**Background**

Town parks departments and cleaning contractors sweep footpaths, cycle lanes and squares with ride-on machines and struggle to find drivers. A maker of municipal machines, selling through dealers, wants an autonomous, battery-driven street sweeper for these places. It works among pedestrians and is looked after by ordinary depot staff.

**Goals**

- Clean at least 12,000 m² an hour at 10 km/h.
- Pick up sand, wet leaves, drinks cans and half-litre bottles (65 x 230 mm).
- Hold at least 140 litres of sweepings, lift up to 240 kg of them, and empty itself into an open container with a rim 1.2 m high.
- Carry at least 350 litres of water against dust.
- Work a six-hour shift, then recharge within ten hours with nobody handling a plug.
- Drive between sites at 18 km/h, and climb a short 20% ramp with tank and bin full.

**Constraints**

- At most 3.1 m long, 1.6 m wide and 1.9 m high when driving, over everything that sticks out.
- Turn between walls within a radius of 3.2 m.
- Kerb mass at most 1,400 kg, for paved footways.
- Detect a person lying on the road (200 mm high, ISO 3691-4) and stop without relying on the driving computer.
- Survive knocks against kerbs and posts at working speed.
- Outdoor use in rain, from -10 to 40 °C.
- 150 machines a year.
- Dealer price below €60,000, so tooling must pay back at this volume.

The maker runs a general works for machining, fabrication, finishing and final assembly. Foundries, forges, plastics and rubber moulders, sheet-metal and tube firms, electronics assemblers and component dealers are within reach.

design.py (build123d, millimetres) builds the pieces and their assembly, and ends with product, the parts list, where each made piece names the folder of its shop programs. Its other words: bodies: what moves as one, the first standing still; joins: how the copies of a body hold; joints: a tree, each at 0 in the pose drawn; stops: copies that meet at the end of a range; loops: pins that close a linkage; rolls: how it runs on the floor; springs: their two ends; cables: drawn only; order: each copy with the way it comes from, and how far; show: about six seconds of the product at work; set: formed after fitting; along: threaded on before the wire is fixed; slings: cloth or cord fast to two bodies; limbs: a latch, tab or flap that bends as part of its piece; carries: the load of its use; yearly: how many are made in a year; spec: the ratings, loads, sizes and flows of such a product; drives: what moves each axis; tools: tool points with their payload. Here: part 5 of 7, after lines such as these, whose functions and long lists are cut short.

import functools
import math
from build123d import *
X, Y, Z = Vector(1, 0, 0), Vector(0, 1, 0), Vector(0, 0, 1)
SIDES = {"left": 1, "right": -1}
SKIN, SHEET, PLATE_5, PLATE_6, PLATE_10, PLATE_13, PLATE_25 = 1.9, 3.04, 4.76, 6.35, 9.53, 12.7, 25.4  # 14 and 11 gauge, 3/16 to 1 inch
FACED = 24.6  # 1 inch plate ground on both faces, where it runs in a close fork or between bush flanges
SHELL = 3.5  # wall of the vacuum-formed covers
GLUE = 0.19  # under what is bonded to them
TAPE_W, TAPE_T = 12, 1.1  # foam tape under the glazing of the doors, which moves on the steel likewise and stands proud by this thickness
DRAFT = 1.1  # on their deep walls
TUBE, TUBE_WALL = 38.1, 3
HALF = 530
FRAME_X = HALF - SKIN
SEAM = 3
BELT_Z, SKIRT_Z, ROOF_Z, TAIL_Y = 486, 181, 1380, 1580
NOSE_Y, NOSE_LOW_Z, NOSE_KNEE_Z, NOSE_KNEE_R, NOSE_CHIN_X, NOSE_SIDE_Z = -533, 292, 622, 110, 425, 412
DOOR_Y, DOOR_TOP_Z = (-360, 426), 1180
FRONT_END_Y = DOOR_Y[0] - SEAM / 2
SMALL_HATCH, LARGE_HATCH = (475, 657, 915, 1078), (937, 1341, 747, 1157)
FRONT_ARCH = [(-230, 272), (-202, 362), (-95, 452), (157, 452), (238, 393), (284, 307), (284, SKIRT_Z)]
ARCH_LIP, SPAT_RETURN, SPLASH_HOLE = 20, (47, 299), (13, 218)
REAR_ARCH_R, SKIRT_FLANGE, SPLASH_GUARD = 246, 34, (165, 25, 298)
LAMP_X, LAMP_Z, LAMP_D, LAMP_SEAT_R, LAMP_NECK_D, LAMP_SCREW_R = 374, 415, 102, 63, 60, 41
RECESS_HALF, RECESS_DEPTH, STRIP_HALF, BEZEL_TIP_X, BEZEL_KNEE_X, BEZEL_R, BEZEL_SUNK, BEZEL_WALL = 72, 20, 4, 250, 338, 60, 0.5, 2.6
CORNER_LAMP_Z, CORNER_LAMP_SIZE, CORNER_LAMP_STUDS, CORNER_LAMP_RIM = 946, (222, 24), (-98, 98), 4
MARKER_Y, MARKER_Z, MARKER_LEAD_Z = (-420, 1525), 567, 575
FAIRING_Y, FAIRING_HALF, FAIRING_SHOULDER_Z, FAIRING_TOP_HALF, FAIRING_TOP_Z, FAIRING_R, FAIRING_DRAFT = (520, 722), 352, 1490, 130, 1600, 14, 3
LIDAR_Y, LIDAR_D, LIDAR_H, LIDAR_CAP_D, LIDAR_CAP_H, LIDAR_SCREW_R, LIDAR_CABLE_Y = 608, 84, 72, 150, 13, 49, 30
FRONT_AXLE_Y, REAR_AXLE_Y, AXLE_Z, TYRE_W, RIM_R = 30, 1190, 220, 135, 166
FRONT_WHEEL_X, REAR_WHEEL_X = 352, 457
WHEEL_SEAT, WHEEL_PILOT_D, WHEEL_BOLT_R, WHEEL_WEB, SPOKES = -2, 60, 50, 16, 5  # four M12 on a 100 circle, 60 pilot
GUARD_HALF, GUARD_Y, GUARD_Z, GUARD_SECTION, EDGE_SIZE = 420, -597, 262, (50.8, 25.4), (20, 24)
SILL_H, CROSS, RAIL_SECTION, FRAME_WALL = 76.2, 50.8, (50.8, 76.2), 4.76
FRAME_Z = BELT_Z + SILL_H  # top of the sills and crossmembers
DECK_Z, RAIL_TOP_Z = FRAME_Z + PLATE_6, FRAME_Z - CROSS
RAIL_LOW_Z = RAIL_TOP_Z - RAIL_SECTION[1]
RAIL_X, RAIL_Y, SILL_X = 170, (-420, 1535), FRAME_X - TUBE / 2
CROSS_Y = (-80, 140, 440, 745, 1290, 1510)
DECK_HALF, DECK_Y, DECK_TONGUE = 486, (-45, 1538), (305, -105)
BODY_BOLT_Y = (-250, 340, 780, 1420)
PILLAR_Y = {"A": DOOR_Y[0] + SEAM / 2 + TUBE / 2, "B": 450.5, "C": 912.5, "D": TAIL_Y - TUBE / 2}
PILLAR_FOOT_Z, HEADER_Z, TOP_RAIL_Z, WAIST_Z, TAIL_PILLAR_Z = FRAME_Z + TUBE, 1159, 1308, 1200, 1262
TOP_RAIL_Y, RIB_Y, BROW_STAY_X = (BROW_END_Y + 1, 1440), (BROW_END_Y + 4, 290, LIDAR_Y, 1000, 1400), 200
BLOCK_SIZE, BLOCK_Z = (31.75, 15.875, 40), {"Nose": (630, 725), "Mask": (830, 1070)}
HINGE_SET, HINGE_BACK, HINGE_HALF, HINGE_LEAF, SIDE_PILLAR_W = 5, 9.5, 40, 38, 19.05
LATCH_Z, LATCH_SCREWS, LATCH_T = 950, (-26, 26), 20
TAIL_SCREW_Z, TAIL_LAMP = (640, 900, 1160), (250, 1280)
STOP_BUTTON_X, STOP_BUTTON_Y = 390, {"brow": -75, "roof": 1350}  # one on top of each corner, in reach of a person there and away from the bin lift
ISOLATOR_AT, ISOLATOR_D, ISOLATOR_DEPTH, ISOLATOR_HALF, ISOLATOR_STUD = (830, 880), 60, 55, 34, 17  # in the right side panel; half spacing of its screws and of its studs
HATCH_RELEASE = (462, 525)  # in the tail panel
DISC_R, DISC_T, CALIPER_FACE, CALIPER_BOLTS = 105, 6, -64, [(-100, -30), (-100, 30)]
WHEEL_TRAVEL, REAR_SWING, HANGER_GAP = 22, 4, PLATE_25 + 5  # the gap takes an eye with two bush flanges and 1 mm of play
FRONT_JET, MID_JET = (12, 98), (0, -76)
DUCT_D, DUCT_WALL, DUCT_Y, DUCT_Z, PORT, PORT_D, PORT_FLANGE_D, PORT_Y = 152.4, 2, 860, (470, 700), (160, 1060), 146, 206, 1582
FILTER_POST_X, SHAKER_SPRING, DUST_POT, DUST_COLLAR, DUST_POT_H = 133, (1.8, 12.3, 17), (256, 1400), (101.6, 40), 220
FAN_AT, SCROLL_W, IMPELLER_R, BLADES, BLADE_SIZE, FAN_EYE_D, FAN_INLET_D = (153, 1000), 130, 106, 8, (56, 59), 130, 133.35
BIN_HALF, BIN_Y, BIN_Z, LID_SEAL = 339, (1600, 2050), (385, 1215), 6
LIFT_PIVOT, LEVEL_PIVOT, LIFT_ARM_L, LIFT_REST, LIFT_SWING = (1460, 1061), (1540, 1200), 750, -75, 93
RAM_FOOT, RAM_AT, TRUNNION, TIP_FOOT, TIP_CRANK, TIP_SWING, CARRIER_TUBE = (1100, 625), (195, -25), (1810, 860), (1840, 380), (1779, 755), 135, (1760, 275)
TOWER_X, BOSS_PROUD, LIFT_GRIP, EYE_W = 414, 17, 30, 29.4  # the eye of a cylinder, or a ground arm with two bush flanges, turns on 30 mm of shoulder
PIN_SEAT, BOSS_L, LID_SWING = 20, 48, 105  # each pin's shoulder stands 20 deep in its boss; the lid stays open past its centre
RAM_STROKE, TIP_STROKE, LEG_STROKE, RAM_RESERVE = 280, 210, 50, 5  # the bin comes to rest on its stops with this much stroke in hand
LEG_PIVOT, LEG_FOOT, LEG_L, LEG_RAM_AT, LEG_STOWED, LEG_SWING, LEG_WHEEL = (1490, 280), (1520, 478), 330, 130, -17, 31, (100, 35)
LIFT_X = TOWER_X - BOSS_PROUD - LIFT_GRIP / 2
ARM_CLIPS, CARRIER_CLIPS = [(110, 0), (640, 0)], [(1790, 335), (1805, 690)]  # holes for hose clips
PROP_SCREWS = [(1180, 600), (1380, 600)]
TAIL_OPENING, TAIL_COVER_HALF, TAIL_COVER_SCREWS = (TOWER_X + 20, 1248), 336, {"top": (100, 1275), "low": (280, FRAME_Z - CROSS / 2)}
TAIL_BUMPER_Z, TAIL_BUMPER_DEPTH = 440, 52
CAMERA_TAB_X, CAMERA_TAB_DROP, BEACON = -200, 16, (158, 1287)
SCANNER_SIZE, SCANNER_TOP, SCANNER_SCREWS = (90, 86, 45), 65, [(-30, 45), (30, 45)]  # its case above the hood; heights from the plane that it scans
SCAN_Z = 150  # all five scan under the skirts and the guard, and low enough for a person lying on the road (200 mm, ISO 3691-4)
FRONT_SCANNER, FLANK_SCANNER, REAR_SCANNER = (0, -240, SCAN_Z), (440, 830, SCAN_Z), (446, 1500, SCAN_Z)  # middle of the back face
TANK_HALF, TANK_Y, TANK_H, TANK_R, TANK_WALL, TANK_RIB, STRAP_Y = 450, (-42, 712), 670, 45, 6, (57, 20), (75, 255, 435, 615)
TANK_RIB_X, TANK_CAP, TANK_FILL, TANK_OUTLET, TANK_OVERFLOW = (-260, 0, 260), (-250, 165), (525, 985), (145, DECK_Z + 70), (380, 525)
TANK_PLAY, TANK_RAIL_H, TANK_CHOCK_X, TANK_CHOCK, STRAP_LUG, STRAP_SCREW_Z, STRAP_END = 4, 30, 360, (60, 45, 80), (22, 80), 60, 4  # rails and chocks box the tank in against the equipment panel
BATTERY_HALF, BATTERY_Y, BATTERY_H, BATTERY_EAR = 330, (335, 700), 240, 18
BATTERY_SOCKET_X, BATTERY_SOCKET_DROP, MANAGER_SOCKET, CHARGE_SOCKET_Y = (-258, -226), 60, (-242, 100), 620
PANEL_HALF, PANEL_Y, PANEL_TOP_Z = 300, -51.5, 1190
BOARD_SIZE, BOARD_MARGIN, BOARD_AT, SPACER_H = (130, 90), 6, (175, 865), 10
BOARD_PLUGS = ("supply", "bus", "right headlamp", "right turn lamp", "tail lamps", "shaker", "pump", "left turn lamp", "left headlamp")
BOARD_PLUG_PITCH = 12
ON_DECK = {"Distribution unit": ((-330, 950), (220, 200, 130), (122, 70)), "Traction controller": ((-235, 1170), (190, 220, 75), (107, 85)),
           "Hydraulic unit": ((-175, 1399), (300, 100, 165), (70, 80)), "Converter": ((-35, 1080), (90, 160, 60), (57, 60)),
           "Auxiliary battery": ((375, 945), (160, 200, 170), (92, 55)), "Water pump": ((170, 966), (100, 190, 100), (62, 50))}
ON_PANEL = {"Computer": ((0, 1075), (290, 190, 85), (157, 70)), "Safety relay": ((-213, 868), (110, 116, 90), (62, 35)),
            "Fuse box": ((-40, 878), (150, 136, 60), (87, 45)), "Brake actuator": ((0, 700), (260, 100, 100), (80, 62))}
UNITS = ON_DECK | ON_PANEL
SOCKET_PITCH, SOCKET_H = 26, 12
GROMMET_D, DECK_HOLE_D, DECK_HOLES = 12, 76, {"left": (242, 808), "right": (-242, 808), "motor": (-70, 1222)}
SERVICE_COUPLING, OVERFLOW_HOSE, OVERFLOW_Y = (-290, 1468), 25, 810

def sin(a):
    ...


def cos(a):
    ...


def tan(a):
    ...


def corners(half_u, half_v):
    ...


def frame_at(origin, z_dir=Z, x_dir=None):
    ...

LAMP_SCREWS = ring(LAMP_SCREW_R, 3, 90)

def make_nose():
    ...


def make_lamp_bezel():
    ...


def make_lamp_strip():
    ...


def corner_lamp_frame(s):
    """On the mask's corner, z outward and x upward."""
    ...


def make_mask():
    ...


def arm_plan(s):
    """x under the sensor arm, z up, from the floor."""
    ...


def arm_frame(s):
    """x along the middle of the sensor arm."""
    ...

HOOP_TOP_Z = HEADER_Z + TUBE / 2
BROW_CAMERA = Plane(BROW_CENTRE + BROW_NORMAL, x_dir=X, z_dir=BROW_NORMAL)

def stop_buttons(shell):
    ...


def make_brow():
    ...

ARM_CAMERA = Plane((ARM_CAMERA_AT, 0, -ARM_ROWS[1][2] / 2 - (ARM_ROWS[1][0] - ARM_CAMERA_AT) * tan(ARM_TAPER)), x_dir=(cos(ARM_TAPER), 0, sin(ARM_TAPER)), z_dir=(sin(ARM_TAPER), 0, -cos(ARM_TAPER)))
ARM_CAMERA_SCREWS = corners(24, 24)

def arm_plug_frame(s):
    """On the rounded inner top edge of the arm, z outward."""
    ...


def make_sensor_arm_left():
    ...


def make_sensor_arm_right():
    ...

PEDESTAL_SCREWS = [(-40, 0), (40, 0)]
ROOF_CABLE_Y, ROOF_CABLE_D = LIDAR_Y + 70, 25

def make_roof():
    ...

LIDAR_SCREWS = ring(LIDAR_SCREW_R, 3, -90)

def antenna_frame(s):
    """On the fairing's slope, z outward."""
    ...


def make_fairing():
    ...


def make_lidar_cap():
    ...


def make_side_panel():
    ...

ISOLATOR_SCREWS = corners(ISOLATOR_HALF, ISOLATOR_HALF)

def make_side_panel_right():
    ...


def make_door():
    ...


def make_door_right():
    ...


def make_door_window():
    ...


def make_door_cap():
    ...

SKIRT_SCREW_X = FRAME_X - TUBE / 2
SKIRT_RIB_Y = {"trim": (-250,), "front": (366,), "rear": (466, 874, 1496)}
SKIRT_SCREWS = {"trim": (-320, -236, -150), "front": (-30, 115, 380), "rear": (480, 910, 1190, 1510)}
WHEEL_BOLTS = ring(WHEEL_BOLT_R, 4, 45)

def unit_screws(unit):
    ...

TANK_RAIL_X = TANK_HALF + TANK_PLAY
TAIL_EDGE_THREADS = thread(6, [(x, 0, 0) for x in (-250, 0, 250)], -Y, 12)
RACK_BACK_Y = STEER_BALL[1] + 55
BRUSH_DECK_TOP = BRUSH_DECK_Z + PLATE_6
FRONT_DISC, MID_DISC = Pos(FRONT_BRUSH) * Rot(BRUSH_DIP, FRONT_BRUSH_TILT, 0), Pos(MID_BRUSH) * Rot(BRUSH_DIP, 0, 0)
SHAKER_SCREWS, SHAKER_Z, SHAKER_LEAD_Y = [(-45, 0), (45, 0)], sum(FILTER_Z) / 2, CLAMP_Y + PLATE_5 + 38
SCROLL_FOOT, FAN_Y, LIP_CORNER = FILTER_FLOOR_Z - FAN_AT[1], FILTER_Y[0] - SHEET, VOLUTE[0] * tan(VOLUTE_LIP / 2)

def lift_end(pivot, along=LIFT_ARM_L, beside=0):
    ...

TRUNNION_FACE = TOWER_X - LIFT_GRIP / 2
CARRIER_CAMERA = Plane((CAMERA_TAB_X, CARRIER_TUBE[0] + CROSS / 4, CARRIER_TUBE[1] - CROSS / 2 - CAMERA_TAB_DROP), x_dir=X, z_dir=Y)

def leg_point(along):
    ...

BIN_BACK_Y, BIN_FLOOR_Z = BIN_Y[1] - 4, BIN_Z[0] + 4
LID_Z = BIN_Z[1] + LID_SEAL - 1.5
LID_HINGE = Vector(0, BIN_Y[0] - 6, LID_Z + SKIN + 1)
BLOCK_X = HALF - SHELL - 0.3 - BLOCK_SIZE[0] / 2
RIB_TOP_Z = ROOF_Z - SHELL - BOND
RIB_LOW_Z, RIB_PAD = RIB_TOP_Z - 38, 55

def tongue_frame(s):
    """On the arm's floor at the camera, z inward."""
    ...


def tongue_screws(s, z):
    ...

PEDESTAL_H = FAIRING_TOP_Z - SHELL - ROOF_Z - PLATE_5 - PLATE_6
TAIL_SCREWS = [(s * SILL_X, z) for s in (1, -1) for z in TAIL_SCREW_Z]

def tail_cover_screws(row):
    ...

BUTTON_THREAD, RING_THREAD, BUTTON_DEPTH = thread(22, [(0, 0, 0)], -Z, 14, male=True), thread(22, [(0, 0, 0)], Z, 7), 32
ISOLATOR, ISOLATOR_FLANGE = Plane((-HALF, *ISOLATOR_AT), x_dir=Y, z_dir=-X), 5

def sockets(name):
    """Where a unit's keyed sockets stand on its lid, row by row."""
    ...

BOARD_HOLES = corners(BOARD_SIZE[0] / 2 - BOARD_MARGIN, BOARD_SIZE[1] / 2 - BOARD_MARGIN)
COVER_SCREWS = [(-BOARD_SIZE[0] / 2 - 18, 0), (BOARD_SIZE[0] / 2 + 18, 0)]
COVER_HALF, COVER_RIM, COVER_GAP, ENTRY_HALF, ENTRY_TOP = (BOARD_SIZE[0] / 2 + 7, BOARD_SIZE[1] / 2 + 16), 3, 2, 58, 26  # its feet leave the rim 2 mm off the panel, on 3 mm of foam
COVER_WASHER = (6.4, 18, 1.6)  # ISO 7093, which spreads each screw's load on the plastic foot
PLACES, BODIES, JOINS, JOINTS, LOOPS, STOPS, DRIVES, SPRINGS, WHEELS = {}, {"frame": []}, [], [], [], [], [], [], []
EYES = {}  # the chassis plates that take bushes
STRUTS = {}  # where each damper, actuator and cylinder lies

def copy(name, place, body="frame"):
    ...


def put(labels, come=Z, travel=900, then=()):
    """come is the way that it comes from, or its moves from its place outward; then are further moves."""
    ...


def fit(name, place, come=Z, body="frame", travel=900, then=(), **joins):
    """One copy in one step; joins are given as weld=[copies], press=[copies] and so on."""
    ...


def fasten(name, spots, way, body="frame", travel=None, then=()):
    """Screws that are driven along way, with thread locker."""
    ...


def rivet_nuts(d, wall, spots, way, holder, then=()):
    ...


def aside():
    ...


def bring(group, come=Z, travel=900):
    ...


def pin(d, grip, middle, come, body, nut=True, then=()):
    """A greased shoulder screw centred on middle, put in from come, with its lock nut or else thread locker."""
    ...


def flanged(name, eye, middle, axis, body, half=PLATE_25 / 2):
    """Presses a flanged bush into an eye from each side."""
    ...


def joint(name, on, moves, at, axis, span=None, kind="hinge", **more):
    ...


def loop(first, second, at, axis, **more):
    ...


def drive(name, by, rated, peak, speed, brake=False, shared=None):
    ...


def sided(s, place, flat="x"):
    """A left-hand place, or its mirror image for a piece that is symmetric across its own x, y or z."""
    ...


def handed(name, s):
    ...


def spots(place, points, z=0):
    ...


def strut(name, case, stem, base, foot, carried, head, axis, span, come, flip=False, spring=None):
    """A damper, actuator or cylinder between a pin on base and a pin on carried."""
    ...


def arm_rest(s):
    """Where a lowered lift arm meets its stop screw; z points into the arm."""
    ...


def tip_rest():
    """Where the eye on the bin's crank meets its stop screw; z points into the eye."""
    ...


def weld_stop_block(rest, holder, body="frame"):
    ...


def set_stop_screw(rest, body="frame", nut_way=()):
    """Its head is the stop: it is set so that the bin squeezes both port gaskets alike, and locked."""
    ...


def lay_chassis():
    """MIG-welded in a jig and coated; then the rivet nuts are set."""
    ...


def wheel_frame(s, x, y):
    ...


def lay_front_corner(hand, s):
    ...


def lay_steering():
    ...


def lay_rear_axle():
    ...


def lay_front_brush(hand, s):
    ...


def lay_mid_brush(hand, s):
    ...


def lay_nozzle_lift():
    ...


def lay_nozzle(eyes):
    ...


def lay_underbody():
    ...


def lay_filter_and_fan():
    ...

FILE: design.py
def panel_frame(u, z):
    return frame_at((u, PANEL_Y, z), -Y, X)


def stud(name, seat, wall, nut="Thin nut M12", body="frame"):
    """A lamp, camera, button or antenna with its threaded stud through a wall, and the nut behind."""
    fit(name, seat.location, seat.z_dir, body, 40)
    fit(nut, frame_at(seat.origin - seat.z_dir * wall, -seat.z_dir), -seat.z_dir, body, 35)


def lay_deck():
    for spot in DECK_HOLES.values():
        fit("Deck grommet", Pos(*spot, DECK_Z), press=["Deck-1"])  # cable bushes snap in behind barbs that are left off
    stud("Service coupling", Plane((*SERVICE_COUPLING, FRAME_Z), z_dir=-Z), PLATE_6)
    fit("Dust pot", Pos(*DUST_POT, FRAME_Z - DUST_COLLAR[1]), -Z, clamp=["Dust collar-1"])
    for name, unit in ON_DECK.items():
        fit(name, Pos(*unit[0], DECK_Z))
        fasten("Cap screw M6x10", [(u, v, DECK_Z + 3) for u, v in unit_screws(unit)], -Z)
    for name, unit in ON_PANEL.items():
        fit(name, panel_frame(*unit[0]), -Y)
        fasten("Cap screw M6x10", spots(panel_frame(*unit[0]), corners(*unit[2]), 3), Y)
    board = panel_frame(*BOARD_AT)
    put([copy("Board spacer", board * Pos(u, v, 0)) for u, v in BOARD_HOLES], -Y, 30)
    fit("Controller board", board * Pos(0, 0, SPACER_H), -Y)
    fasten("Cap screw M3x6", spots(board, BOARD_HOLES, SPACER_H + 1.6), Y)
    fit("Cover gasket", board, -Y, glue=["Equipment panel-1"])
    aside()
    cover = fit("Board cover", board)
    fit("Cable entry", board * Pos(0, -COVER_HALF[1], 0), Y, glue=[cover])
    bring("board cover", -Y)
    put([copy("Cover washer", board * Pos(u, v, COVER_GAP + 3)) for u, v in COVER_SCREWS], -Y, 30)
    fasten("Cap screw M6x12", spots(board, COVER_SCREWS, COVER_GAP + 3 + COVER_WASHER[2]), Y)
    aside()
    tank = fit("Water tank", Pos(0, 0, DECK_Z))
    fit("Tank cap", Pos(*TANK_CAP, DECK_Z + TANK_H), weld=[tank])
    fit("Tank filler", frame_at((TANK_HALF, *TANK_FILL), X), X, weld=[tank])
    fit("Tank outlet", frame_at((TANK_OUTLET[0], TANK_Y[1], TANK_OUTLET[1]), Y), Y, weld=[tank])
    fit("Tank overflow", Pos(*TANK_OVERFLOW, DECK_Z + TANK_H), weld=[tank])
    bring("tank")
    for y in STRAP_Y[::3]:
        fit("Tank strap", Pos(0, y, DECK_Z))
    for s in (1, -1):
        fasten("Cap screw M10x16", [(s * (TANK_RAIL_X + PLATE_10 + STRAP_END), y, DECK_Z + STRAP_SCREW_Z) for y in STRAP_Y[::3]], X * -s)
        face = TOWER_X + PLATE_13
        fit("Service prop", sided(s, Pos(face, (PROP_SCREWS[0][0] + PROP_SCREWS[1][0]) / 2, PROP_SCREWS[0][1]), "y"), X * s)
        fasten("Cap screw M6x12", [(s * (face + SHEET), y, z) for y, z in PROP_SCREWS], X * -s)


def lift_pin(eye, come, body):
    """Through the middle of an eye into the boss behind it."""
    return pin(25, LIFT_GRIP + PIN_SEAT, Vector(eye) - come * PIN_SEAT / 2, come, body, nut=False)


def lay_lift_arms():
    for hand, s in SIDES.items():
        stop = set_stop_screw(arm_rest(s), nut_way=[X * -s * 60, Y * 600])
        for name, pivot in (("Lift arm", LIFT_PIVOT), ("Level link", LEVEL_PIVOT)):
            body, root, end = f"{hand} {name.lower()}", Vector(s * LIFT_X, *pivot), Vector(s * LIFT_X, *lift_end(pivot))
            if name == "Lift arm":
                head = Vector(s * LIFT_X, *lift_end(pivot, *RAM_AT))
                unit = strut(f"{hand} lift cylinder", "Lift cylinder", "Lift rod", "frame", (s * LIFT_X, *RAM_FOOT), body, head, -X, (-RAM_RESERVE, RAM_STROKE - RAM_RESERVE), X * -s, flip=s < 0)
                lift_pin((s * LIFT_X, *RAM_FOOT), X * -s, "frame")
            aside()
            arm = fit(name, Pos(root) * Rot(LIFT_REST, 0, 0), body=body)
            for spot in (root, end):
                flanged("Lift bush", arm, spot, X, body, FACED / 2)
            bring(body, Y)
            lift_pin(root, X * -s, "frame")
            if body == "left lift arm":
                joint("bin lift", "frame", body, root, X, (0, LIFT_SWING))
                STOPS.append({"joint": "bin lift", "at": 0, "between": [arm, stop]})
                joint("carrier level", body, "carrier", end, X)
            else:
                joint(body, "frame", body, root, X)
                loop(body, "carrier", end, X)
            if name == "Lift arm":
                pin(25, 40, head + X * s * 7, X * s, f"{hand} lift cylinder rod", nut=False)
                if s > 0:
                    drive("bin lift", unit, 2950, 2950, 5, True)


def lay_leg():
    body, pivot, foot, head, axle = "support leg", *(Vector(0, *spot) for spot in (LEG_PIVOT, LEG_FOOT, leg_point(LEG_RAM_AT), leg_point(LEG_L)))
    stowed = Pos(pivot) * Rot(LEG_STOWED, 0, 0)
    flanged("Lift bush", EYES["leg"], pivot, X, "frame", FACED / 2)
    unit = strut("leg cylinder", "Leg cylinder", "Leg rod", "frame", foot, body, head, X, (-1, LEG_STROKE - 1), Y)
    pin(25, 50, foot, X, "leg cylinder case")
    aside()
    web = fit("Leg web", stowed, body=body)
    for hand, s in SIDES.items():
        fit("Leg plate", stowed * Pos(s * (HANGER_GAP + PLATE_10) / 2, 0, 0), X * s, body, weld=[web])
        fit("Leg wheel", frame_at(axle + X * s * (HANGER_GAP / 2 + PLATE_10 + 0.1), X * s), X * s, f"{hand} leg wheel")
        joint(f"{hand} leg wheel", body, f"{hand} leg wheel", axle, X)
    pin(16, 120, axle, X, body)
    bring(body, -Z)
    pin(25, 50, pivot, X, body)
    pin(25, 50, head, X, body)
    joint(body, "frame", body, pivot, -X, (0, LEG_SWING))
    drive(body, unit, 640, 640, 10, True)  # 9.6 kN at 12 MPa on a lever of 67 to 101


def lay_scanner(back, looks, come):
    """A safety laser scanner, screwed from behind to its plate."""
    place = frame_at(back, Z, looks.cross(Z))
    fit("Safety scanner", place, come)
    fasten("Cap screw M6x16", [(place * Pos(u, -PLATE_10, z)).position for u, z in SCANNER_SCREWS], looks)


def lay_door(name, hand, s, shell, pillar, edge, way, heights, latch):
    """A flush door, hinged at edge and reaching along way from there."""
    body, skin = f"{hand} {name.lower()}", Pos(s * (HALF - SKIN / 2), 0, 0)
    if name == "Door":
        aside()
        leaf = fit(handed(name, s), skin, body=body)
        ring_ = fit("Door frame", Pos(s * (FRAME_X - PLATE_6 / 2), 0, 0), X * -s, body, weld=[leaf])
        fit("Striker", sided(s, latch, "z"), X * -s, body, weld=[ring_])
        bring(body, X * s)
    else:
        leaf = fit(name, skin, X * s, body)
    for z in heights:
        place = frame_at((s * (FRAME_X - HINGE_SET), edge - way.Y * HINGE_BACK, z), way.cross(X * s), way)
        kind = "Door hinge" if name == "Door" else "Hinge"
        unit = [copy(kind, place), copy(kind + " leaf", place, body)]
        put(unit, X * -s, 80)
        JOINS.extend([[unit[0], pillar, "weld"], [unit[1], leaf, "weld"]])
        if name == "Door":
            JOINS.append([unit[1], ring_, "weld"])
    joint(body, "frame", body, place.position, way.cross(X * s), (0, 90), holds_by=unit)

    def after_painting():
        if name == "Door":
            screws, way_in = [sided(s, latch).position + Z * z for z in LATCH_SCREWS], [X * -s * 60, Z * 900]
            rivet_nuts(6, TUBE_WALL, screws, -Y, shell, way_in)
            fit("Door latch", sided(s, latch, "z"), X * -s, travel=80)
            fasten("Cap screw M6x35", [spot + Y * LATCH_T for spot in screws], -Y, then=way_in)
            tape = fit("Glazing tape", Pos(s * (FRAME_X + TAPE_T / 2), 0, 0), X * s, body, glue=[ring_])
            for part in ("Door window", "Door cap"):
                fit(part, Pos(s * TAPE_T, 0, 0) * skin, X * s, body, glue=[tape])
        else:
            fit("Touch latch", frame_at(latch, Y.cross(X * s), Y), X * -s, travel=40, glue=[shell])

    return after_painting


def lay_body_shell():
    """Tubes and skin are welded into one shell, painted, and lowered onto the sills."""
    aside()
    hoop = fit("Front hoop", Pos(0, PILLAR_Y["A"], HEADER_Z))
    pillars, lows, tops, panels = {}, {}, [], {}
    for s in (1, -1):
        x, out = s * SILL_X, X * s
        front = fit("Front pillar", Pos(x, PILLAR_Y["A"], 0), out, weld=[hoop])
        low = fit("Bottom rail", Pos(x, 0, FRAME_Z + TUBE / 2), -Z, weld=[front])
        header = fit("Door header", Pos(x, 0, HEADER_Z), out, weld=[front])
        door = fit("Side pillar", Pos(x, PILLAR_Y["B"], 0), out, weld=[low, header])
        hatch = fit("Side pillar", Pos(x, PILLAR_Y["C"], 0), out, weld=[low])
        tail = fit("Tail pillar", Pos(x, PILLAR_Y["D"], 0), out, weld=[low])
        waist = fit("Waist rail", Pos(x, 0, WAIST_Z), out, weld=[hatch, tail])
        post = fit("Brow post", Pos(x, TOP_RAIL_Y[0] + TUBE / 2, 0), out, weld=[header])
        tops.append(fit("Top rail", Pos(x, 0, TOP_RAIL_Z), Z, weld=[post, door, hatch]))
        panels[s] = fit(handed("Side panel", s), Pos(s * (HALF - SKIN / 2), 0, 0), out, weld=[low, door, hatch, tail, waist, tops[-1]])
        pillars[s], lows[s] = (front, door, hatch, tail), low
    ribs = [fit("Roof rib", Pos(0, y, 0), weld=tops) for y in RIB_Y]
    stays = [fit("Brow stay", Pos(s * BROW_STAY_X, 0, 0), weld=[hoop, ribs[0]]) for s in (1, -1)]
    trims = []
    for hand, s in SIDES.items():
        front, door, hatch, _ = pillars[s]
        trims.append(lay_door("Door", hand, s, front, door, DOOR_Y[1], -Y, (700, 1040), Pos(SILL_X, PILLAR_Y["A"] + TUBE / 2, LATCH_Z)))
        for name, (y0, y1, z0, z1), pillar, heights in (("Small hatch", SMALL_HATCH, door, (sum(SMALL_HATCH[2:]) / 2,)), ("Large hatch", LARGE_HATCH, hatch, (LARGE_HATCH[2] + 80, LARGE_HATCH[3] - 80))):
            trims.append(lay_door(name, hand, s, panels[s], pillar, y0, Y, heights, (s * FRAME_X, y1, (z0 + z1) / 2)))
    for trim in trims:
        trim()
    for s in (1, -1):
        rivet_nuts(6, TUBE_WALL, tongue_screws(s, HOOP_TOP_Z), -Z, hoop)
        rivet_nuts(6, TUBE_WALL, [(s * SILL_X, TAIL_Y, z) for z in TAIL_SCREW_Z], -Y, pillars[s][3])
        fit("Marker lamp", frame_at((s * HALF, MARKER_Y[1], MARKER_Z), X * s), X * s, glue=[panels[s]])
        fit("Grommet", frame_at((s * (FRAME_X - TUBE), MARKER_Y[1], MARKER_LEAD_Z), X * -s), X * -s, travel=40, press=[lows[s]])
    rivet_nuts(6, SKIN, spots(ISOLATOR.location, ISOLATOR_SCREWS), X, panels[-1])
    fit("Isolator", ISOLATOR.location, -X, travel=80)
    fasten("Button screw M6x16", spots(ISOLATOR.location, ISOLATOR_SCREWS, ISOLATOR_FLANGE), X)
    bring("body shell", Z, 1500)
    for s in (1, -1):
        fasten("Cap screw M8x20", [(s * SILL_X, y, FRAME_Z + TUBE_WALL) for y in BODY_BOLT_Y], -Z, travel=60, then=[X * -s * 27, Z * 900])
    return ribs, stays

def lay_tail():
    aside()
    panel = fit("Tail panel", Pos(0, TAIL_Y, 0))
    rivet_nuts(6, SKIN, [(x, TAIL_Y + SKIN, z) for x, z in tail_cover_screws("top")], -Y, panel)
    for s in (1, -1):
        stud("Hatch release", Plane((s * HATCH_RELEASE[0], TAIL_Y + SKIN, HATCH_RELEASE[1]), x_dir=X, z_dir=Y), SKIN)
    for name, k in (("Tail lamp", 1), ("Bullet camera", 0), ("Tail lamp", -1)):
        stud(name, Plane((k * TAIL_LAMP[0], TAIL_Y + SKIN, TAIL_LAMP[1]), x_dir=X, z_dir=Y), SKIN)
    bring("tail panel", Y)
    for s in (1, -1):
        fit("Tail cheek", sided(s, Pos(0, TAIL_Y + SKIN, TAIL_SCREW_Z[1]), "z"), Y)
    fasten("Button screw M6x16", [(x, TAIL_Y + SKIN + SHEET, z) for x, z in TAIL_SCREWS], -Y)
    fit("Tail cover", Pos(0, TAIL_Y + SKIN, 0), Y)
    fasten("Button screw M6x12", [(x, TAIL_Y + 2 * SKIN, z) for row in TAIL_COVER_SCREWS for x, z in tail_cover_screws(row)], -Y)
    aside()
    tube = fit("Carrier tube", Pos(0, *CARRIER_TUBE), body="carrier")
    plates = {s: fit("Carrier plate", Pos(s * (TOWER_X + PLATE_13 / 2), 0, 0), X * s, "carrier", weld=[tube]) for s in (1, -1)}
    sleeves = {}
    for s, side in plates.items():
        for spot in (lift_end(LIFT_PIVOT), lift_end(LEVEL_PIVOT), TIP_FOOT):
            fit("Pivot boss", frame_at((s * (TOWER_X - BOSS_PROUD), *spot), X * -s), X * -s, "carrier", 60, weld=[side])
        sleeves[s] = fit("Trunnion sleeve", frame_at((s * (TOWER_X - PLATE_13), *TRUNNION), X * -s), X * -s, "carrier", 60, weld=[side])
    weld_stop_block(tip_rest(), plates[1], "carrier")
    stop = set_stop_screw(tip_rest(), "carrier")
    for s, sleeve in sleeves.items():
        flanged("Lift bush", sleeve, (s * TOWER_X, *TRUNNION), X, "carrier")
    fit("Camera tab", Pos(CARRIER_CAMERA.origin), -Z, "carrier", weld=[tube])
    stud("Bullet camera", CARRIER_CAMERA, PLATE_5, body="carrier")
    foot, head = (LIFT_X, *TIP_FOOT), (LIFT_X, *TIP_CRANK)
    unit = strut("tip cylinder", "Tip cylinder", "Tip rod", "carrier", foot, "bin", head, X, (-RAM_RESERVE, TIP_STROKE - RAM_RESERVE), -X)
    lift_pin(foot, -X, "carrier")
    bring("carrier", Y)
    for s in (1, -1):
        for pivot in (LIFT_PIVOT, LEVEL_PIVOT):
            lift_pin((s * LIFT_X, *lift_end(pivot)), X * -s, "carrier")
    aside()
    front = fit("Bin front", Pos(), body="bin")
    fit("Bin back", Pos(), Y, "bin", weld=[front])
    baffle = fit("Baffle", Pos(0, BIN_Y[0] + SHEET, 0), Z, "bin", weld=[front])
    fit("Leaf screen", Pos(0, BIN_Y[0] + SHEET, 0), Z, "bin", weld=[front, baffle])
    for s in (1, -1):
        pad = fit("Bin pad", Pos(s * (BIN_HALF + PLATE_13 / 2), 0, 0), X * s, "bin", weld=[front])
        fit("Trunnion boss", frame_at((s * TRUNNION_FACE, *TRUNNION), X * s), X * s, "bin", weld=[pad])
        if s > 0:
            fit("Crank boss", frame_at((LIFT_X - LIFT_GRIP / 2, *TIP_CRANK), X), X, "bin", weld=[pad, front])
    fit("Tail contact edge", frame_at((0, BIN_BACK_Y, TAIL_BUMPER_Z), Z, -X), Y, "bin")
    fasten("Cap screw M6x12", [(one["from"][0], BIN_BACK_Y - SHEET, TAIL_BUMPER_Z) for one in TAIL_EDGE_THREADS], Y, "bin")
    aside()
    lid = fit("Bin lid", Pos(), body="lid")
    hinge = [copy("Lid hinge", Pos(LID_HINGE), "bin"), copy("Lid hinge leaf", Pos(LID_HINGE), "lid")]
    put(hinge, -Y)
    JOINS.extend([[hinge[0], front, "weld"], [hinge[1], lid, "weld"]])
    bring("lid")
    fit("Lid seal", Pos(0, 0, LID_Z), Y, "lid", glue=[lid])
    bring("bin", [Vector(0, 20, 120), Y * 900])
    lift_pin(head, X, "bin")
    for s in (1, -1):
        lift_pin((s * TOWER_X, *TRUNNION), X * s, "bin")
    stud("Beacon", Plane((BEACON[0], TAIL_Y + SKIN, BEACON[1]), x_dir=X, z_dir=Y), SKIN)
    joint("bin tip", "carrier", "bin", (LIFT_X, *TRUNNION), -X, (0, TIP_SWING), after={"bin lift": LIFT_SWING})
    STOPS.append({"joint": "bin tip", "at": 0, "between": [unit[1], stop]})
    drive("bin tip", unit, 570, 570, 15, True)  # 15 kN at 12 MPa on a lever of 38 to 110; the back wall ends at a slope of 45 degrees
    joint("lid", "bin", "lid", LID_HINGE, X, (0, LID_SWING), after={"bin lift": LIFT_SWING}, holds_by="load")


def lay_front_shell(name):
    """The shell's bonded blocks are screwed to the front pillars from behind."""
    face = DOOR_Y[0] + SEAM / 2
    for s in (1, -1):
        for z in BLOCK_Z[name]:
            fit("Shell block", sided(s, Pos(BLOCK_X, face, z), "z"), Y, glue=[name + "-1"])
    bring(name.lower(), -Y)
    for s in (1, -1):
        fasten("Cap screw M6x16", [(s * SILL_X, face + TUBE_WALL, z) for z in BLOCK_Z[name]], -Y, travel=55, then=[X * -s * 50, Z * 900])


def skirt_ribs(s, row, *panels):
    for y in SKIRT_RIB_Y[row]:
        fit("Skirt rib", sided(s, Pos(FRAME_X, y, BELT_Z - SKIN), "y"), X * -s, weld=panels)


def lay_skin(ribs, stays):
    """The seams between shells, roof and side panels are filled with the beads' sealant, which is left off"""
    aside()
    nose = fit("Nose", Pos())
    seat_y = NOSE_Y + RECESS_DEPTH
    fit("Lamp strip", Pos(0, seat_y - GLUE, LAMP_Z), -Y, glue=[nose])
    for s in (1, -1):
        fit("Lamp bezel", sided(s, Pos(LAMP_X, 0, LAMP_Z), "z"), -Y, glue=[nose])
        lamp = frame_at((s * LAMP_X, seat_y, LAMP_Z), -Y, X)
        unit = [copy("Headlamp", lamp), copy("Headlamp halo", lamp)]
        put(unit, -Y)
        JOINS.append([*unit, "glue"])
        fasten("Button screw M4x10", spots(lamp, LAMP_SCREWS, -SHELL), -Y)
        wall = HALF - (FRONT_END_Y - MARKER_Y[0]) * tan(DRAFT)
        fit("Marker lamp", frame_at((s * wall, MARKER_Y[0], MARKER_Z), (s * cos(DRAFT), -sin(DRAFT), 0)), X * s, glue=[nose])
    lay_front_shell("Nose")
    aside()
    fit("Mask", Pos())
    for lamp in map(corner_lamp_frame, (1, -1)):
        unit = [copy("Corner lamp", lamp.location), copy("Corner lamp rim", lamp.location)]
        put(unit, lamp.z_dir)
        JOINS.append([*unit, "glue"])
        fasten("Button screw M4x8", spots(lamp.location, [(u, 0) for u in CORNER_LAMP_STUDS], -SHELL - 0.15), lamp.z_dir)
    lay_front_shell("Mask")
    roof_beads = [fit("Roof bead", sided(s, Pos(0, y, RIB_TOP_Z), "y"), glue=[rib]) for y, rib in zip(RIB_Y, ribs) for s in (1, -1)]
    brow_beads = [fit("Brow bead", Pos(s * BROW_STAY_X, 0, 0), (Z - Y).normalized(), glue=[stay]) for s, stay in zip((1, -1), stays)]
    aside()
    fit("Brow", Pos(), glue=brow_beads + roof_beads[:2])  # the first rib's beads also seal the seam to the roof
    stud("Bullet camera", BROW_CAMERA, SHELL + 0.18)
    for spot in stop_buttons("brow"):
        stud("Stop button", Plane(spot), SHELL, "Button nut")
    bring("brow", (Z - Y).normalized())
    for hand, s in SIDES.items():
        arm = arm_frame(s)
        fit("Arm tongue", tongue_frame(s).location, [Z * 0.5, arm_plan(s).x_dir * 400])
        fasten("Cap screw M6x25", tongue_screws(s, HOOP_TOP_Z + PLATE_10), -Z, then=[Z * 55, Y * 450, Z * 400])
        shell = fit(f"Sensor arm {hand}", arm.location, arm.x_dir)
        seat = arm.location * arm_plug_frame(s).location
        fit("Arm plug", seat, Plane(seat).z_dir, travel=20, press=[shell])
        camera = arm.location * ARM_CAMERA.location
        fit("Arm camera", camera, Plane(camera).z_dir, travel=60)
        fasten("Button screw M3x10", spots(camera, ARM_CAMERA_SCREWS, 2), -Plane(camera).z_dir)
    aside()
    roof = fit("Roof", Pos(), glue=roof_beads)
    for spot in stop_buttons("roof"):
        stud("Stop button", Plane(spot), SHELL, "Button nut")
    bring("roof")
    fit("Roof gland", Pos(0, ROOF_CABLE_Y, ROOF_Z), press=[roof])  # filled with sealant round its cables
    aside()
    foot = Pos(0, LIDAR_Y, ROOF_Z)
    base = fit("Pedestal foot", foot)
    post = fit("Pedestal post", foot * Pos(0, 0, PLATE_5), weld=[base])
    fit("Pedestal top", foot * Pos(0, 0, PLATE_5 + PEDESTAL_H), weld=[post])
    bring("pedestal")
    fasten("Cap screw M8x25", spots(foot, PEDESTAL_SCREWS, PLATE_5), -Z)
    aside()
    fit("Fairing", Pos())
    for s in (1, -1):
        stud("Antenna", antenna_frame(s), SHELL)
    bring("fairing")
    top = Pos(0, LIDAR_Y, FAIRING_TOP_Z)
    put([copy("Lidar base", top), copy("Lidar", top)])
    fasten("Cap screw M5x12", spots(top, LIDAR_SCREWS, 3), -Z)
    fit("Lidar cap", top * Pos(0, 0, LIDAR_H))
    fasten("Cap screw M5x12", spots(top, [(0, 0)], LIDAR_H + 6), -Z)
    for hand, s in SIDES.items():
        aside()
        trim = fit(f"Sill trim {hand}", Pos())
        spat = fit(handed("Wheel spat", s), Pos(s * (HALF - SKIN / 2), 0, 0), X * s, weld=[trim])
        fit("Spat return", sided(s, Pos(FRAME_X, DOOR_Y[0] - 1 + SKIN / 2, 0), "y"), X * -s, weld=[spat])
        skirt_ribs(s, "trim", trim, spat)
        bring(f"{hand} sill trim", X * s)
        fasten("Button screw M6x16", [(s * SKIRT_SCREW_X, y, BELT_Z - SKIN) for y in SKIRT_SCREWS["trim"]], Z)
        aside()
        skirt = fit(f"Front skirt {hand}", Pos())
        fit("Splash guard", sided(s, Pos(FRAME_X, FRONT_ARCH[-1][0], SKIRT_Z + SPLASH_GUARD[2] / 2), "z"), X * -s, weld=[skirt])
        fit("Arch lip", Pos(s * (FRAME_X - ARCH_LIP / 2), 0, 0), X * -s, weld=[skirt])
        skirt_ribs(s, "front", skirt)
        bring(f"{hand} front skirt", X * s)
        aside()
        skirt_ribs(s, "rear", fit(f"Rear skirt {hand}", Pos()))
        bring(f"{hand} rear skirt", X * s)
        fasten("Button screw M6x16", [(s * SKIRT_SCREW_X, y, BELT_Z - SKIN) for y in SKIRT_SCREWS["front"] + SKIRT_SCREWS["rear"]], Z, travel=BELT_Z - SKIRT_Z + 17, then=[X * s * 900])


def lay_wheels():
    for hand, s in SIDES.items():
        for end, x, y in (("front", FRONT_WHEEL_X, FRONT_AXLE_Y), ("rear", REAR_WHEEL_X, REAR_AXLE_Y)):
            body, wheel = f"{hand} {end} wheel", wheel_frame(s, x, y)
            unit = [copy("Wheel", wheel, body), copy("Tyre", wheel, body)]
            put(unit, X * s)
            fasten("Wheel bolt", spots(wheel, WHEEL_BOLTS, WHEEL_SEAT + WHEEL_WEB), X * -s, body, 90)
            WHEELS.append([body, unit[1]])


lay_chassis()
for hand, s in SIDES.items():
    lay_scanner((s * FLANK_SCANNER[0], *FLANK_SCANNER[1:]), X * s, X * s)
    lay_front_corner(hand, s)
lay_steering()
nozzle_eyes = lay_nozzle_lift()
lay_rear_axle()
for hand, s in SIDES.items():
    lay_mid_brush(hand, s)
    lay_front_brush(hand, s)
lay_underbody()
lay_leg()
lay_lift_arms()
lay_deck()
lay_nozzle(nozzle_eyes)
lay_filter_and_fan()
roof_ribs, brow_stays = lay_body_shell()
lay_tail()
lay_skin(roof_ribs, brow_stays)
lay_wheels()


# ======== Cables and hoses
CABLES = []  # plugs, hose ends and the ties that hold each run at its corners are left off
ORANGE, BLUE = "#e06010 rubber", "#2a6fc0 plastic"
ROOF_LANE_Z = RIB_LOW_Z - 6
WRAP_R, WRAP_BEND = 60, 72  # of the leads round the lower pivot of each lift arm: from its axis, and each side of their corner


def cable(d, *way, finish="black rubber"):
    """way: the ends and corners of the run, each a point on the frame or (body, point). Corners are bent at 3.5 diameters.
    (body, next body, point) is a wider corner that lies round the pivot between the two."""
    bodies, onward, points = zip(*[(p[0], p[-2], Vector(p[-1])) if isinstance(tuple(p)[0], str) else ("frame", "frame", Vector(p)) for p in way])
    legs = [b - a for a, b in zip(points, points[1:])]
    run = [(bodies[0], points[0], legs[0])]
    for k, (before, after) in enumerate(zip(legs, legs[1:]), 1):
        room = min(before.length * (0.49 if k > 1 else 0.95), after.length * (0.49 if k < len(legs) - 1 else 0.95))
        back = min(3.5 * d * max(tan(before.get_angle(after) / 2), 0.5), room) if onward[k] == bodies[k] else WRAP_BEND
        run += [(bodies[k], points[k] - before.normalized() * back, before), (onward[k], points[k] + after.normalized() * back, after)]
    run.append((bodies[-1], points[-1], legs[-1]))
    CABLES.append({"d": d, "finish": finish, "through": [[body, list(point), list(leg.normalized())] for body, point, leg in run]})


def on(body, *points):
    return [(body, point) for point in points]


def straight(point, way, length):
    return [Vector(point), Vector(point) + way * length]


def plug(name, k, out):
    """A unit's socket, and the first corner of its cable."""
    middle = UNITS[name][0]
    seat = Plane(Pos(*middle, DECK_Z) if name in ON_DECK else panel_frame(*middle))
    return straight(seat.from_local_coords(sockets(name)[k]) + seat.z_dir * SOCKET_H, seat.z_dir, out)


def board_plug(name, y):
    """From a plug at the board's lower edge, down and then forward to y."""
    k = BOARD_PLUGS.index(name)
    pad = (panel_frame(*BOARD_AT) * Pos((k - 4) * BOARD_PLUG_PITCH, -BOARD_SIZE[1] / 2, SPACER_H + 5)).position
    return [*straight(pad, -Z, 42), Vector(pad.X, y, pad.Z - 42)]


def lane(s, k, y):
    """Up to twelve cables are clipped along the outside of each rail."""
    column, row = divmod(k, 4) if k < 8 else (k // 10, 4 + k % 2)
    return Vector(s * (RAIL_X + RAIL_SECTION[0] / 2 + 6 + 11 * column), y, RAIL_TOP_Z - 7 - 12 * row)


def into_lane(start, s, k):
    """From the front bay down to a rail."""
    turn = lane(s, k, -233 - (RAIL_TOP_Z - lane(s, k, 0).Z))
    return [*start, Vector(turn.X, turn.Y, 640 + 12 * k), turn]


def through_deck(start, s, spot, k):
    """From a corner above the deck down through a side hole, and on to a rail."""
    x, y = s * (DECK_HOLES["left"][0] + spot[0]), DECK_HOLES["left"][1] + spot[1]
    join = lane(s, k, CROSS_Y[3] - 30)
    return [*start, Vector(x, y, start[-1].Z), Vector(x, y, join.Z), join]


def across(start, y, x):
    """Between the tank and the duct to the other side."""
    return [*start, Vector(start[-1].X * 0.75, y, start[-1].Z), Vector(x, y, start[-1].Z)]


def under_ribs(start, y):
    """From the front bay up to the roof ribs, and back to y."""
    return [*start, Vector(start[-1].X, start[-1].Y, ROOF_LANE_Z), Vector(start[-1].X, y, ROOF_LANE_Z)]


def strut_lead(name, toward, out):
    """The lead of an actuator, which leaves the side of its gear case."""
    case = STRUTS[name]
    side = case.y_dir * math.copysign(1, case.y_dir.dot(toward))
    return on(name + " case", *straight(case.from_local_coords((51, 0, 36)) + side * 19, side, out)[::-1])


def wire_power():
    socket_y, socket_z, hole = BATTERY_Y[1] + 14, RAIL_LOW_Z - BATTERY_SOCKET_DROP, DECK_HOLES["right"]
    studs = spots(ISOLATOR.location, [(s * ISOLATOR_STUD, 0) for s in (-1, 1)], -ISOLATOR_DEPTH)
    for k, x in enumerate(BATTERY_SOCKET_X):  # plus through the isolator, and minus
        end = plug("Distribution unit", k, 95) if k else [studs[0]]
        cable(14, (x, socket_y, socket_z), (x, hole[1], socket_z), (x, hole[1], end[-1].Z), *end[::-1], finish=ORANGE)
        start = plug("Distribution unit", 10 + k, 60)
        cable(14, *start, *plug("Traction controller", k, 115)[::-1], finish=ORANGE)
    cable(14, *plug("Distribution unit", 0, ISOLATOR_AT[1] - plug("Distribution unit", 0, 0)[0].Z), studs[1], finish=ORANGE)
    (x, drop), end = MANAGER_SOCKET, plug("Distribution unit", 20, 135)
    cable(6, *[(x, y, z) for y, z in ((socket_y, RAIL_LOW_Z - drop), (hole[1] + 8, RAIL_LOW_Z - drop), (hole[1] + 8, end[1].Z))], *end[::-1])
    cable(7, *through_deck(plug("Distribution unit", 19, 105), -1, (0, -8), 8), *into_lane(plug("Fuse box", 20, 135), -1, 8)[::-1])  # the CAN trunk
    x, low = BATTERY_HALF + 14, RAIL_LOW_Z - BATTERY_H - 16
    cable(10, *[(u, CHARGE_SOCKET_Y, z) for u, z in ((178, low), (x + 38, low), (x + 38, socket_z), (x, socket_z))])
    motor_top = Vector(-120, REAR_AXLE_Y + 135, AXLE_Z + 45 + 80)
    for k, (d, spot) in enumerate(((12, (-16, -10)), (12, (0, -18)), (12, (16, -10)), (8, (0, 14)))):
        start, (x, y, _) = plug("Traction controller", 2 + k, 60 + 14 * k), Vector(DECK_HOLES["motor"]) + Vector(spot)
        end = motor_top + X * 18 * (k - 1)
        cable(d, *start, (x, y, start[1].Z), (x, y, 400), *on("rear axle", end + Z * 70, end), finish=ORANGE if d > 8 else "black rubber")  # a bight for the axle's travel
    fan = Vector(FAN_AT[0], FAN_Y - SCROLL_W - SHEET - 165, FAN_AT[1])
    cable(12, *plug("Distribution unit", 12, 290), fan - X * 140, fan - X * 66, finish=ORANGE)
    pump = Vector(*ON_DECK["Hydraulic unit"][0], DECK_Z + 145) - X * 100
    cable(12, *plug("Distribution unit", 9, 100), pump + Z * 95, pump, finish=ORANGE)
    cable(8, *plug("Distribution unit", 13, 50), (-150, 960, 690), *plug("Converter", 0, 34)[::-1], finish=ORANGE)
    cable(10, *plug("Converter", 1, 40), (90, 1060, 720), (280, 1000, 790), *plug("Auxiliary battery", 1, 45)[::-1])
    feed = into_lane(plug("Fuse box", 4, 70), 1, 0)
    cable(10, *through_deck(plug("Auxiliary battery", 0, 45), 1, (16, 0), 0), *feed[::-1])
    gear = Vector(-38, FRONT_AXLE_Y + RACK_BACK_Y + 10, AXLE_Z + 175)
    turn = lane(-1, 3, 285)
    cable(9, *through_deck(plug("Distribution unit", 2, 40), -1, (-12, -20), 3), turn, (turn.X, turn.Y, gear.Z), gear - X * 55, gear, finish=ORANGE)
    cable(8, *through_deck(plug("Distribution unit", 3, 120), -1, (0, -24), 0), *into_lane(plug("Safety relay", 0, 60), -1, 0)[::-1])
    cable(6, *plug("Distribution unit", 8, 150), *plug("Traction controller", 6, 205)[::-1])
    cable(7, *plug("Fuse box", 12, 100), *plug("Computer", 2, 75)[::-1])
    cable(6, *plug("Fuse box", 10, 75), *plug("Safety relay", 3, 45)[::-1])
    cable(7, *plug("Fuse box", 2, 80), *straight((-25, PANEL_Y - 100, ON_PANEL["Brake actuator"][0][1]), -Y, 50)[::-1])
    for k, name in ((9, "supply"), (14, "bus")):
        cable(6, *plug("Fuse box", k, 40 + k), *board_plug(name, -163 - k)[::-1])


def wire_brushes(hand, s):
    front, mid = Plane(sided(s, FRONT_DISC)), Plane(sided(s, MID_DISC))

    def feeds(name, k, out, side):
        start = plug(name, k, out)
        return start if s == side else across(start, TANK_Y[1] + 14 + 10 * (k % 4), s * 180)

    for k, (end, disc, jet) in enumerate((("front", front, (s * FRONT_JET[0], FRONT_JET[1])), ("mid", mid, MID_JET))):
        deck = f"{hand} {end} brush deck"
        motor = straight(disc.from_local_coords((0, 0, BRUSH_DECK_TOP + 152)), disc.z_dir, 45)
        nozzle = straight(disc.from_local_coords((*jet, BRUSH_DECK_TOP + 92)), disc.z_dir, 95)
        if end == "front":
            power = [lane(s, 1, -140), (s * 300, -190, 500), *on(deck, (s * 350, -370, 520), (s * 470, -400, 500), *motor[::-1])]
            water = [lane(s, 2, -125), (s * 320, -165, 485), *on(deck, (s * 370, -290, 500), (s * 470, -295, 480), *nozzle[::-1])]
        else:
            power = [lane(s, 4, 660), (s * 370, 620, 470), *on(deck, (s * 380, 540, 375), *motor[::-1])]
            water = [lane(s, 5, 640), (s * 365, 540, 470), *on(deck, (s * 375, 430, 365), *nozzle[::-1])]
        cable(8, *through_deck(feeds("Distribution unit", (4, 7, 6, 5)[k + 2 * (s > 0)], 55 + 10 * k, -1), s, (12 - 12 * k, 22), 1 + 3 * k), *power)
        cable(8, *through_deck(feeds("Water pump", k + 2 * (s > 0), 40 + 10 * k, 1), s, (12, -20) if k else (-12, 22), 2 + 3 * k), *water)
        toward = Vector(*jet).normalized()
        valve = [disc.from_local_coords(tuple(toward * r + Z * (BRUSH_DECK_TOP + z))) for r, z in ((40, 30), (Vector(*jet).length - 15, 30))]
        cable(4, *on(deck, *valve))
    first = 0 if s < 0 else 3
    cable(6, *plug("Fuse box", 5 + first, 110), (s * 270, -215, 940), *strut_lead(f"{hand} front brush actuator", X * -s, 50))
    cable(6, *plug("Fuse box", 6 + (s > 0), 125), *strut_lead(f"{hand} front brush swing actuator", Z, 60))
    cable(6, *into_lane(plug("Fuse box", first, 95), s, 6), lane(s, 6, 690), (s * 300, 640, 500), *strut_lead(f"{hand} mid brush actuator", X * -s, 60))


def wire_lamps(hand, s):
    neck = Vector(s * LAMP_X, NOSE_Y + RECESS_DEPTH + 30, LAMP_Z)
    cable(5, *board_plug(f"{hand} headlamp", -400), (neck.X, -400, 750), (neck.X, neck.Y + 20, 600), neck + Y * 20, neck)
    marker = Vector(s * (HALF - 1.2), MARKER_Y[0], MARKER_LEAD_Z)
    cable(4, neck + Vector(s * 14, 0, 10), neck + Vector(s * 14, 16, 10), (neck.X + s * 14, neck.Y + 16, marker.Z), marker - X * s * 50, marker)
    lamp = corner_lamp_frame(s)
    inside = lamp.from_local_coords((0, 0, -40))
    cable(4, *board_plug(f"{hand} turn lamp", -385), (s * 250, inside.Y, inside.Z), inside, lamp.origin)
    stud_end, marker = Vector(s * TAIL_LAMP[0], TAIL_Y + SKIN - 16, TAIL_LAMP[1]), Vector(s * HALF, MARKER_Y[1], MARKER_LEAD_Z)
    cable(4, stud_end + X * s * 3, stud_end + Vector(s * 3, -40, 0), (s * 472, marker.Y, stud_end.Z), (s * 472, marker.Y, marker.Z), marker)
    if s > 0:
        cable(5, *under_ribs(board_plug("tail lamps", -215), 1420), stud_end + Vector(-3, -70, 0), stud_end - X * 3)
        cable(4, stud_end - Z * 3, stud_end + Vector(0, -25, -3), Vector(-stud_end.X, stud_end.Y - 25, stud_end.Z - 3), Vector(-stud_end.X, stud_end.Y, stud_end.Z - 3))


def wire_sensors(s):
    floor = tongue_frame(s)
    inside = [arm_plan(s).from_local_coords((along, 0, HOOP_TOP_Z + z)) for along, z in ((-140, 26), (-48, 26), (-15, 14), (70, 14))]
    cable(5, *plug("Computer", 9 * (s > 0), 90), *inside, *[floor.from_local_coords(spot) for spot in ((-110, 0, 18), (-50, 0, 33), (0, 0, 33), (0, 0, 13))])
    latch = straight((s * (FRAME_X - TUBE), PILLAR_Y["A"] + TUBE / 2 + LATCH_T / 2, LATCH_Z), X * -s, 120)
    cable(4, *plug("Fuse box", 12 + s, 150), *latch[::-1])
    antenna = antenna_frame(s)
    rise = Vector(s * 6, ROOF_CABLE_Y + 4, ROOF_LANE_Z)
    cable(5, *under_ribs(plug("Computer", 3 if s < 0 else 6, 40), LIDAR_Y + 10), rise, rise + Z * 110, *straight(antenna.from_local_coords((0, 0, -16)), -antenna.z_dir, 50)[::-1])
    front, rear = (stop_buttons(shell)[s < 0] - Z * BUTTON_DEPTH for shell in STOP_BUTTON_Y)
    start = plug("Safety relay", 12 + (s > 0), 35)
    cable(5, *start, (start[1].X, start[1].Y, front.Z - 60), front - Z * 60, front)
    cable(5, *under_ribs(plug("Safety relay", 4 + (s > 0), 70), rear.Y - 200), rear - Vector(0, 90, 45), rear - Z * 45, rear)
    start, scanner = plug("Safety relay", 9 + (s > 0), 115), Vector(s * (FLANK_SCANNER[0] + SCANNER_SIZE[1] / 2), FLANK_SCANNER[1], SCAN_Z + SCANNER_TOP)
    x, z = s * (FRAME_X - TUBE - 6), RAIL_TOP_Z - 7  # over the brush's actuator, and along the sill
    cable(6, *start, start[1] + Z * 100, (x, start[1].Y, start[1].Z + 100), (x, start[1].Y, z), (x, scanner.Y, z), scanner + Z * 100, scanner)
    x, y = s * (FRAME_X - TUBE - 8), DECK_Y[1] + 18  # just inside the pillars; behind the deck
    cable(6, *under_ribs(plug("Safety relay", 7 + (s > 0), 55), 1280), (x, y, 1290), (x, y, REAR_SCANNER[2] + SCANNER_TOP))
    for k, (_, edge, low, high) in enumerate((SMALL_HATCH, LARGE_HATCH)):
        latch = Vector(s * (FRAME_X - 14), edge + 15, (low + high) / 2)
        cable(4, *under_ribs(plug("Fuse box", 16 + k + 2 * (s > 0), 45), latch.Y), (x - s * 40, latch.Y, ROOF_LANE_Z), (x, latch.Y, TOP_RAIL_Z - 40), (x, latch.Y, latch.Z), latch)
    knob, lever = Vector(s * HATCH_RELEASE[0], TAIL_Y + SKIN - 16, HATCH_RELEASE[1]), Vector(s * (FRAME_X - 7), LARGE_HATCH[1] + 30, sum(LARGE_HATCH[2:]) / 2)
    cable(5, knob, (knob.X, DECK_Y[1] + 6, knob.Z), (knob.X, DECK_Y[1] + 6, lever.Z), lever + Y * 70, lever)  # Bowden cable


def beside_arm(hand, s, off):
    """Down the outside of a lift arm, clear of its bosses. It passes behind the upper pivot and in front of the lower one, so that it slackens at both as the bin rises."""
    x, arm = s * (TOWER_X - BOSS_PROUD / 2), f"{hand} lift arm"
    beside = [Vector(x, *lift_end(LIFT_PIVOT, along, out + off)) for along, out in ((-130, 20), (-10, 52), (400, 48), (ARM_CLIPS[1][0], -WRAP_R), (LIFT_ARM_L + WRAP_R - off, -WRAP_R))]
    return [beside[0], *on(arm, *beside[1:-1]), (arm, "carrier", beside[-1])]


def wire_rest():
    lidar = Vector(0, LIDAR_Y + LIDAR_CABLE_Y, FAIRING_TOP_Z)
    rise = Vector(0, ROOF_CABLE_Y - 5, ROOF_LANE_Z)
    cable(8, *under_ribs(plug("Computer", 5, 40), LIDAR_Y - 20), rise, rise + Z * 130, lidar - Z * 80, lidar)
    camera = Vector(0, TAIL_Y + SKIN - 24, TAIL_LAMP[1])
    cable(4, *under_ribs(plug("Computer", 7, 40), 1420), camera - Y * 60, camera)
    x, camera = -(TOWER_X - BOSS_PROUD / 2), CARRIER_CAMERA.from_local_coords((0, 0, -24))
    cable(4, *under_ribs(plug("Computer", 8, 55), 1150), *beside_arm("right", -1, 0), *on("carrier", (x, camera.Y - 35, camera.Z), camera - Y * 35, camera))
    scanner = Vector(FRONT_SCANNER) + Vector(0, -SCANNER_SIZE[1] / 2, SCANNER_TOP)
    cable(6, *plug("Safety relay", 6, 100), scanner + Z * 400, scanner)
    beacon = Vector(BEACON[0], TAIL_Y + SKIN - 16, BEACON[1])
    cable(4, *under_ribs(plug("Fuse box", 15, 45), 1420), beacon - Y * 60, beacon)
    back = straight(BROW_CAMERA.from_local_coords((0, 0, -24)), -BROW_CAMERA.z_dir, 20)
    cable(4, *plug("Computer", 4, 150), back[1] - Z * 70, *back[::-1])
    cap = Vector(*TANK_CAP, DECK_Z + TANK_H + 22)
    cable(4, *under_ribs(plug("Computer", 1, 40), 100), (cap.X, cap.Y, ROOF_LANE_Z), cap)
    shaker = Vector(PORT[0], SHAKER_LEAD_Y, SHAKER_Z + 26)
    cable(5, *under_ribs(board_plug("shaker", -230), shaker.Y - 100), (shaker.X, shaker.Y, ROOF_LANE_Z), shaker)
    pump = Vector(*ON_DECK["Water pump"][0], DECK_Z + 92) + Y * 50
    cable(6, *through_deck(straight(pump, Z, 90), 1, (-16, 0), 3), *into_lane(board_plug("pump", -200), 1, 3)[::-1])
    cable(6, *into_lane(plug("Fuse box", 1, 60), -1, 7), lane(-1, 7, 520), (-215, 590, 535), (66, 600, 535), (66, 690, 480), *strut_lead("nozzle actuator", -X, 23))
    lead = STRUTS["flap actuator"].from_local_coords((37, 0, 24)) - X * 13
    cable(5, *into_lane(plug("Fuse box", 21, 150), -1, 9), lane(-1, 9, 660), (-215, 745, 440), (-205, 780, 330), *on("flap actuator case", lead + Vector(-35, 0, 70), lead - X * 35, lead))
    edge = Vector(-120, GUARD_Y - GUARD_SECTION[0] / 2 - 6, GUARD_Z - EDGE_SIZE[1] / 2)
    cable(4, *plug("Safety relay", 1, 80), (edge.X, -400, 500), (edge.X, -400, edge.Z - 16), edge - Z * 16, edge)
    x, edge = -(TOWER_X - BOSS_PROUD / 2), Vector(-330, BIN_BACK_Y + 20, TAIL_BUMPER_Z)
    wall = -BIN_HALF - 4  # the lead lies on the bin's side, where it passes inside the heads of the lift's pins
    cable(5, *under_ribs(plug("Safety relay", 11, 90), 1150), *beside_arm("right", -1, 7), *on("carrier", (x, 1725, 326), (x, 1795, 400), (x, TRUNNION[0], TRUNNION[1] - 90)),
          *on("bin", (wall, TRUNNION[0] + 105, TRUNNION[1] - 35), (wall, edge.Y - 10, edge.Z + 45), edge - X * 30, edge))

def lay_hoses():
    inlet = ON_DECK["Water pump"][0][1] - ON_DECK["Water pump"][1][1] / 2 - 14
    cable(16, (TANK_OUTLET[0], TANK_Y[1] + 28, TANK_OUTLET[1]), (TANK_OUTLET[0], inlet, TANK_OUTLET[1]), finish=BLUE)
    cable(12, *straight((TANK_OUTLET[0], TANK_Y[1] - 8, TANK_OUTLET[1]), -Y, 95), (TANK_OUTLET[0], TANK_Y[1] - 185, DECK_Z + TANK_WALL + 6), finish=BLUE)  # pickup
    elbow = Vector(TANK_OVERFLOW[0], TANK_OVERFLOW[1] + 45, DECK_Z + TANK_H + 22)
    cable(OVERFLOW_HOSE, elbow, (elbow.X, OVERFLOW_Y, elbow.Z), (elbow.X, OVERFLOW_Y, BELT_Z), finish=BLUE)
    block_x, block_y = ON_DECK["Hydraulic unit"][0]
    coupling, port = Vector(*SERVICE_COUPLING, FRAME_Z + 16), Vector(block_x, block_y + 50, DECK_Z + 100)
    cable(8, *straight(port, Y, 35), (coupling.X, port.Y + 35, port.Z), coupling + Z * 40, coupling)
    for k, d in ((-1, 10), (0, 5), (1, 10)):  # a hose to each side of each piston, and between them the lead of its two end switches
        for hand, s in SIDES.items():
            port = straight((block_x + 18 * s, block_y - 50, DECK_Z + 125 + 10 * k), -Y, 45)
            valve = STRUTS[f"{hand} lift cylinder"]
            way = [(-20, 1180, port[0].Z), (60, 1046, 765 + 10 * k), (350, 1046, 765 + 10 * k)] if s > 0 else [(-300, 1200 + 12 * k, 790)]
            cable(d, *port, *way, *on(f"{hand} lift cylinder case", *straight(valve.from_local_coords((67 + 12 * k, 0, 43)), valve.z_dir, 75)[::-1]))
        port, valve = straight((block_x + 12 * k, block_y + 50, DECK_Z + 150), Y, 50 + 8 * k), STRUTS["tip cylinder"]
        way = [(-330, port[1].Y, 900), (-330, 1440 + 8 * k, 1262), (380, 1440 + 8 * k, 1262)]
        cable(d, *port, *way, *beside_arm("left", 1, 2 + 8 * k), *on("carrier", (TOWER_X - 8, 1725, 322 + 8 * k), (TOWER_X - 8, 1945 - 8 * k, 335 + 8 * k)),
              *on("tip cylinder case", *straight(valve.from_local_coords((67 - 12 * k, 0, 43)), valve.z_dir, 58 - 8 * k)[::-1]))
        port, valve = straight((block_x, block_y - 50, DECK_Z + 100 + 10 * k), -Y, 45), STRUTS["leg cylinder"]
        x, y = DECK_HOLES["motor"][0] + 17 * k, DECK_HOLES["motor"][1] + 28 - 8 * abs(k)
        side = valve.from_local_coords((95 + 14 * k, 0, 30)) - X * 12
        cable(d, *port, (x, y, port[0].Z), (x, y, 480), (x - 15, 1420, 480), *on("leg cylinder case", side - X * 70, side))
    master = Vector(0, PANEL_Y - 74, ON_PANEL["Brake actuator"][0][1] - 10)
    for hand, s in SIDES.items():
        for k, (body, x, y) in enumerate(((f"{hand} knuckle", FRONT_WHEEL_X, FRONT_AXLE_Y), ("rear axle", REAR_WHEEL_X, REAR_AXLE_Y))):
            start, port = straight(master + X * (85 + 8 * s + 32 * k), -Y, 70), Vector(s * (x + CALIPER_FACE + 8), y - DISC_R, AXLE_Z + 43)
            hose = on(body, port + Vector(-s * 45, 0, 150 if k else 110), port + Vector(-s * 45, 0, 22), port + Z * 22, port)
            if k:  # under the diffuser
                way = [*into_lane(start, s, 7), lane(s, 7, 900), (s * 215, 960, 385)]
            else:  # down the inside of the rail, out of the tyre's sweep, with a loop for full lock and droop
                way = [*start, (start[1].X, start[1].Y, 545 - 10 * s), (s * 138, start[1].Y, RAIL_TOP_Z - 7), (s * 138, start[1].Y, 330), (s * 138, -110, 330)]
            cable(5, *way, *hose)


wire_power()
for hand, s in SIDES.items():
    wire_brushes(hand, s)
    wire_lamps(hand, s)
    wire_sensors(s)
wire_rest()
lay_hoses()


def copies(name, shape):
    return [place * shape for place in PLACES[name]]


if __name__ == "__main__":
    assembly = Compound(children=[
        *copies("Nose", make_nose()),  # Nose
        *copies("Lamp bezel", make_lamp_bezel()),  # Lamp bezel
        *copies("Lamp strip", make_lamp_strip()),  # Lamp strip
        *copies("Mask", make_mask()),  # Mask
        *copies("Brow", make_brow()),  # Brow
        *copies("Sensor arm left", make_sensor_arm_left()),  # Sensor arm left
        *copies("Sensor arm right", make_sensor_arm_right()),  # Sensor arm right
        *copies("Roof", make_roof()),  # Roof
        *copies("Fairing", make_fairing()),  # Fairing
        *copies("Lidar cap", make_lidar_cap()),  # Lidar cap
        *copies("Side panel", make_side_panel()),  # Side panel
        *copies("Side panel right", make_side_panel_right()),  # Side panel right
        *copies("Door", make_door()),  # Door
        *copies("Door right", make_door_right()),  # Door right
        *copies("Door window", make_door_window()),  # Door window
        *copies("Door cap", make_door_cap()),  # Door cap
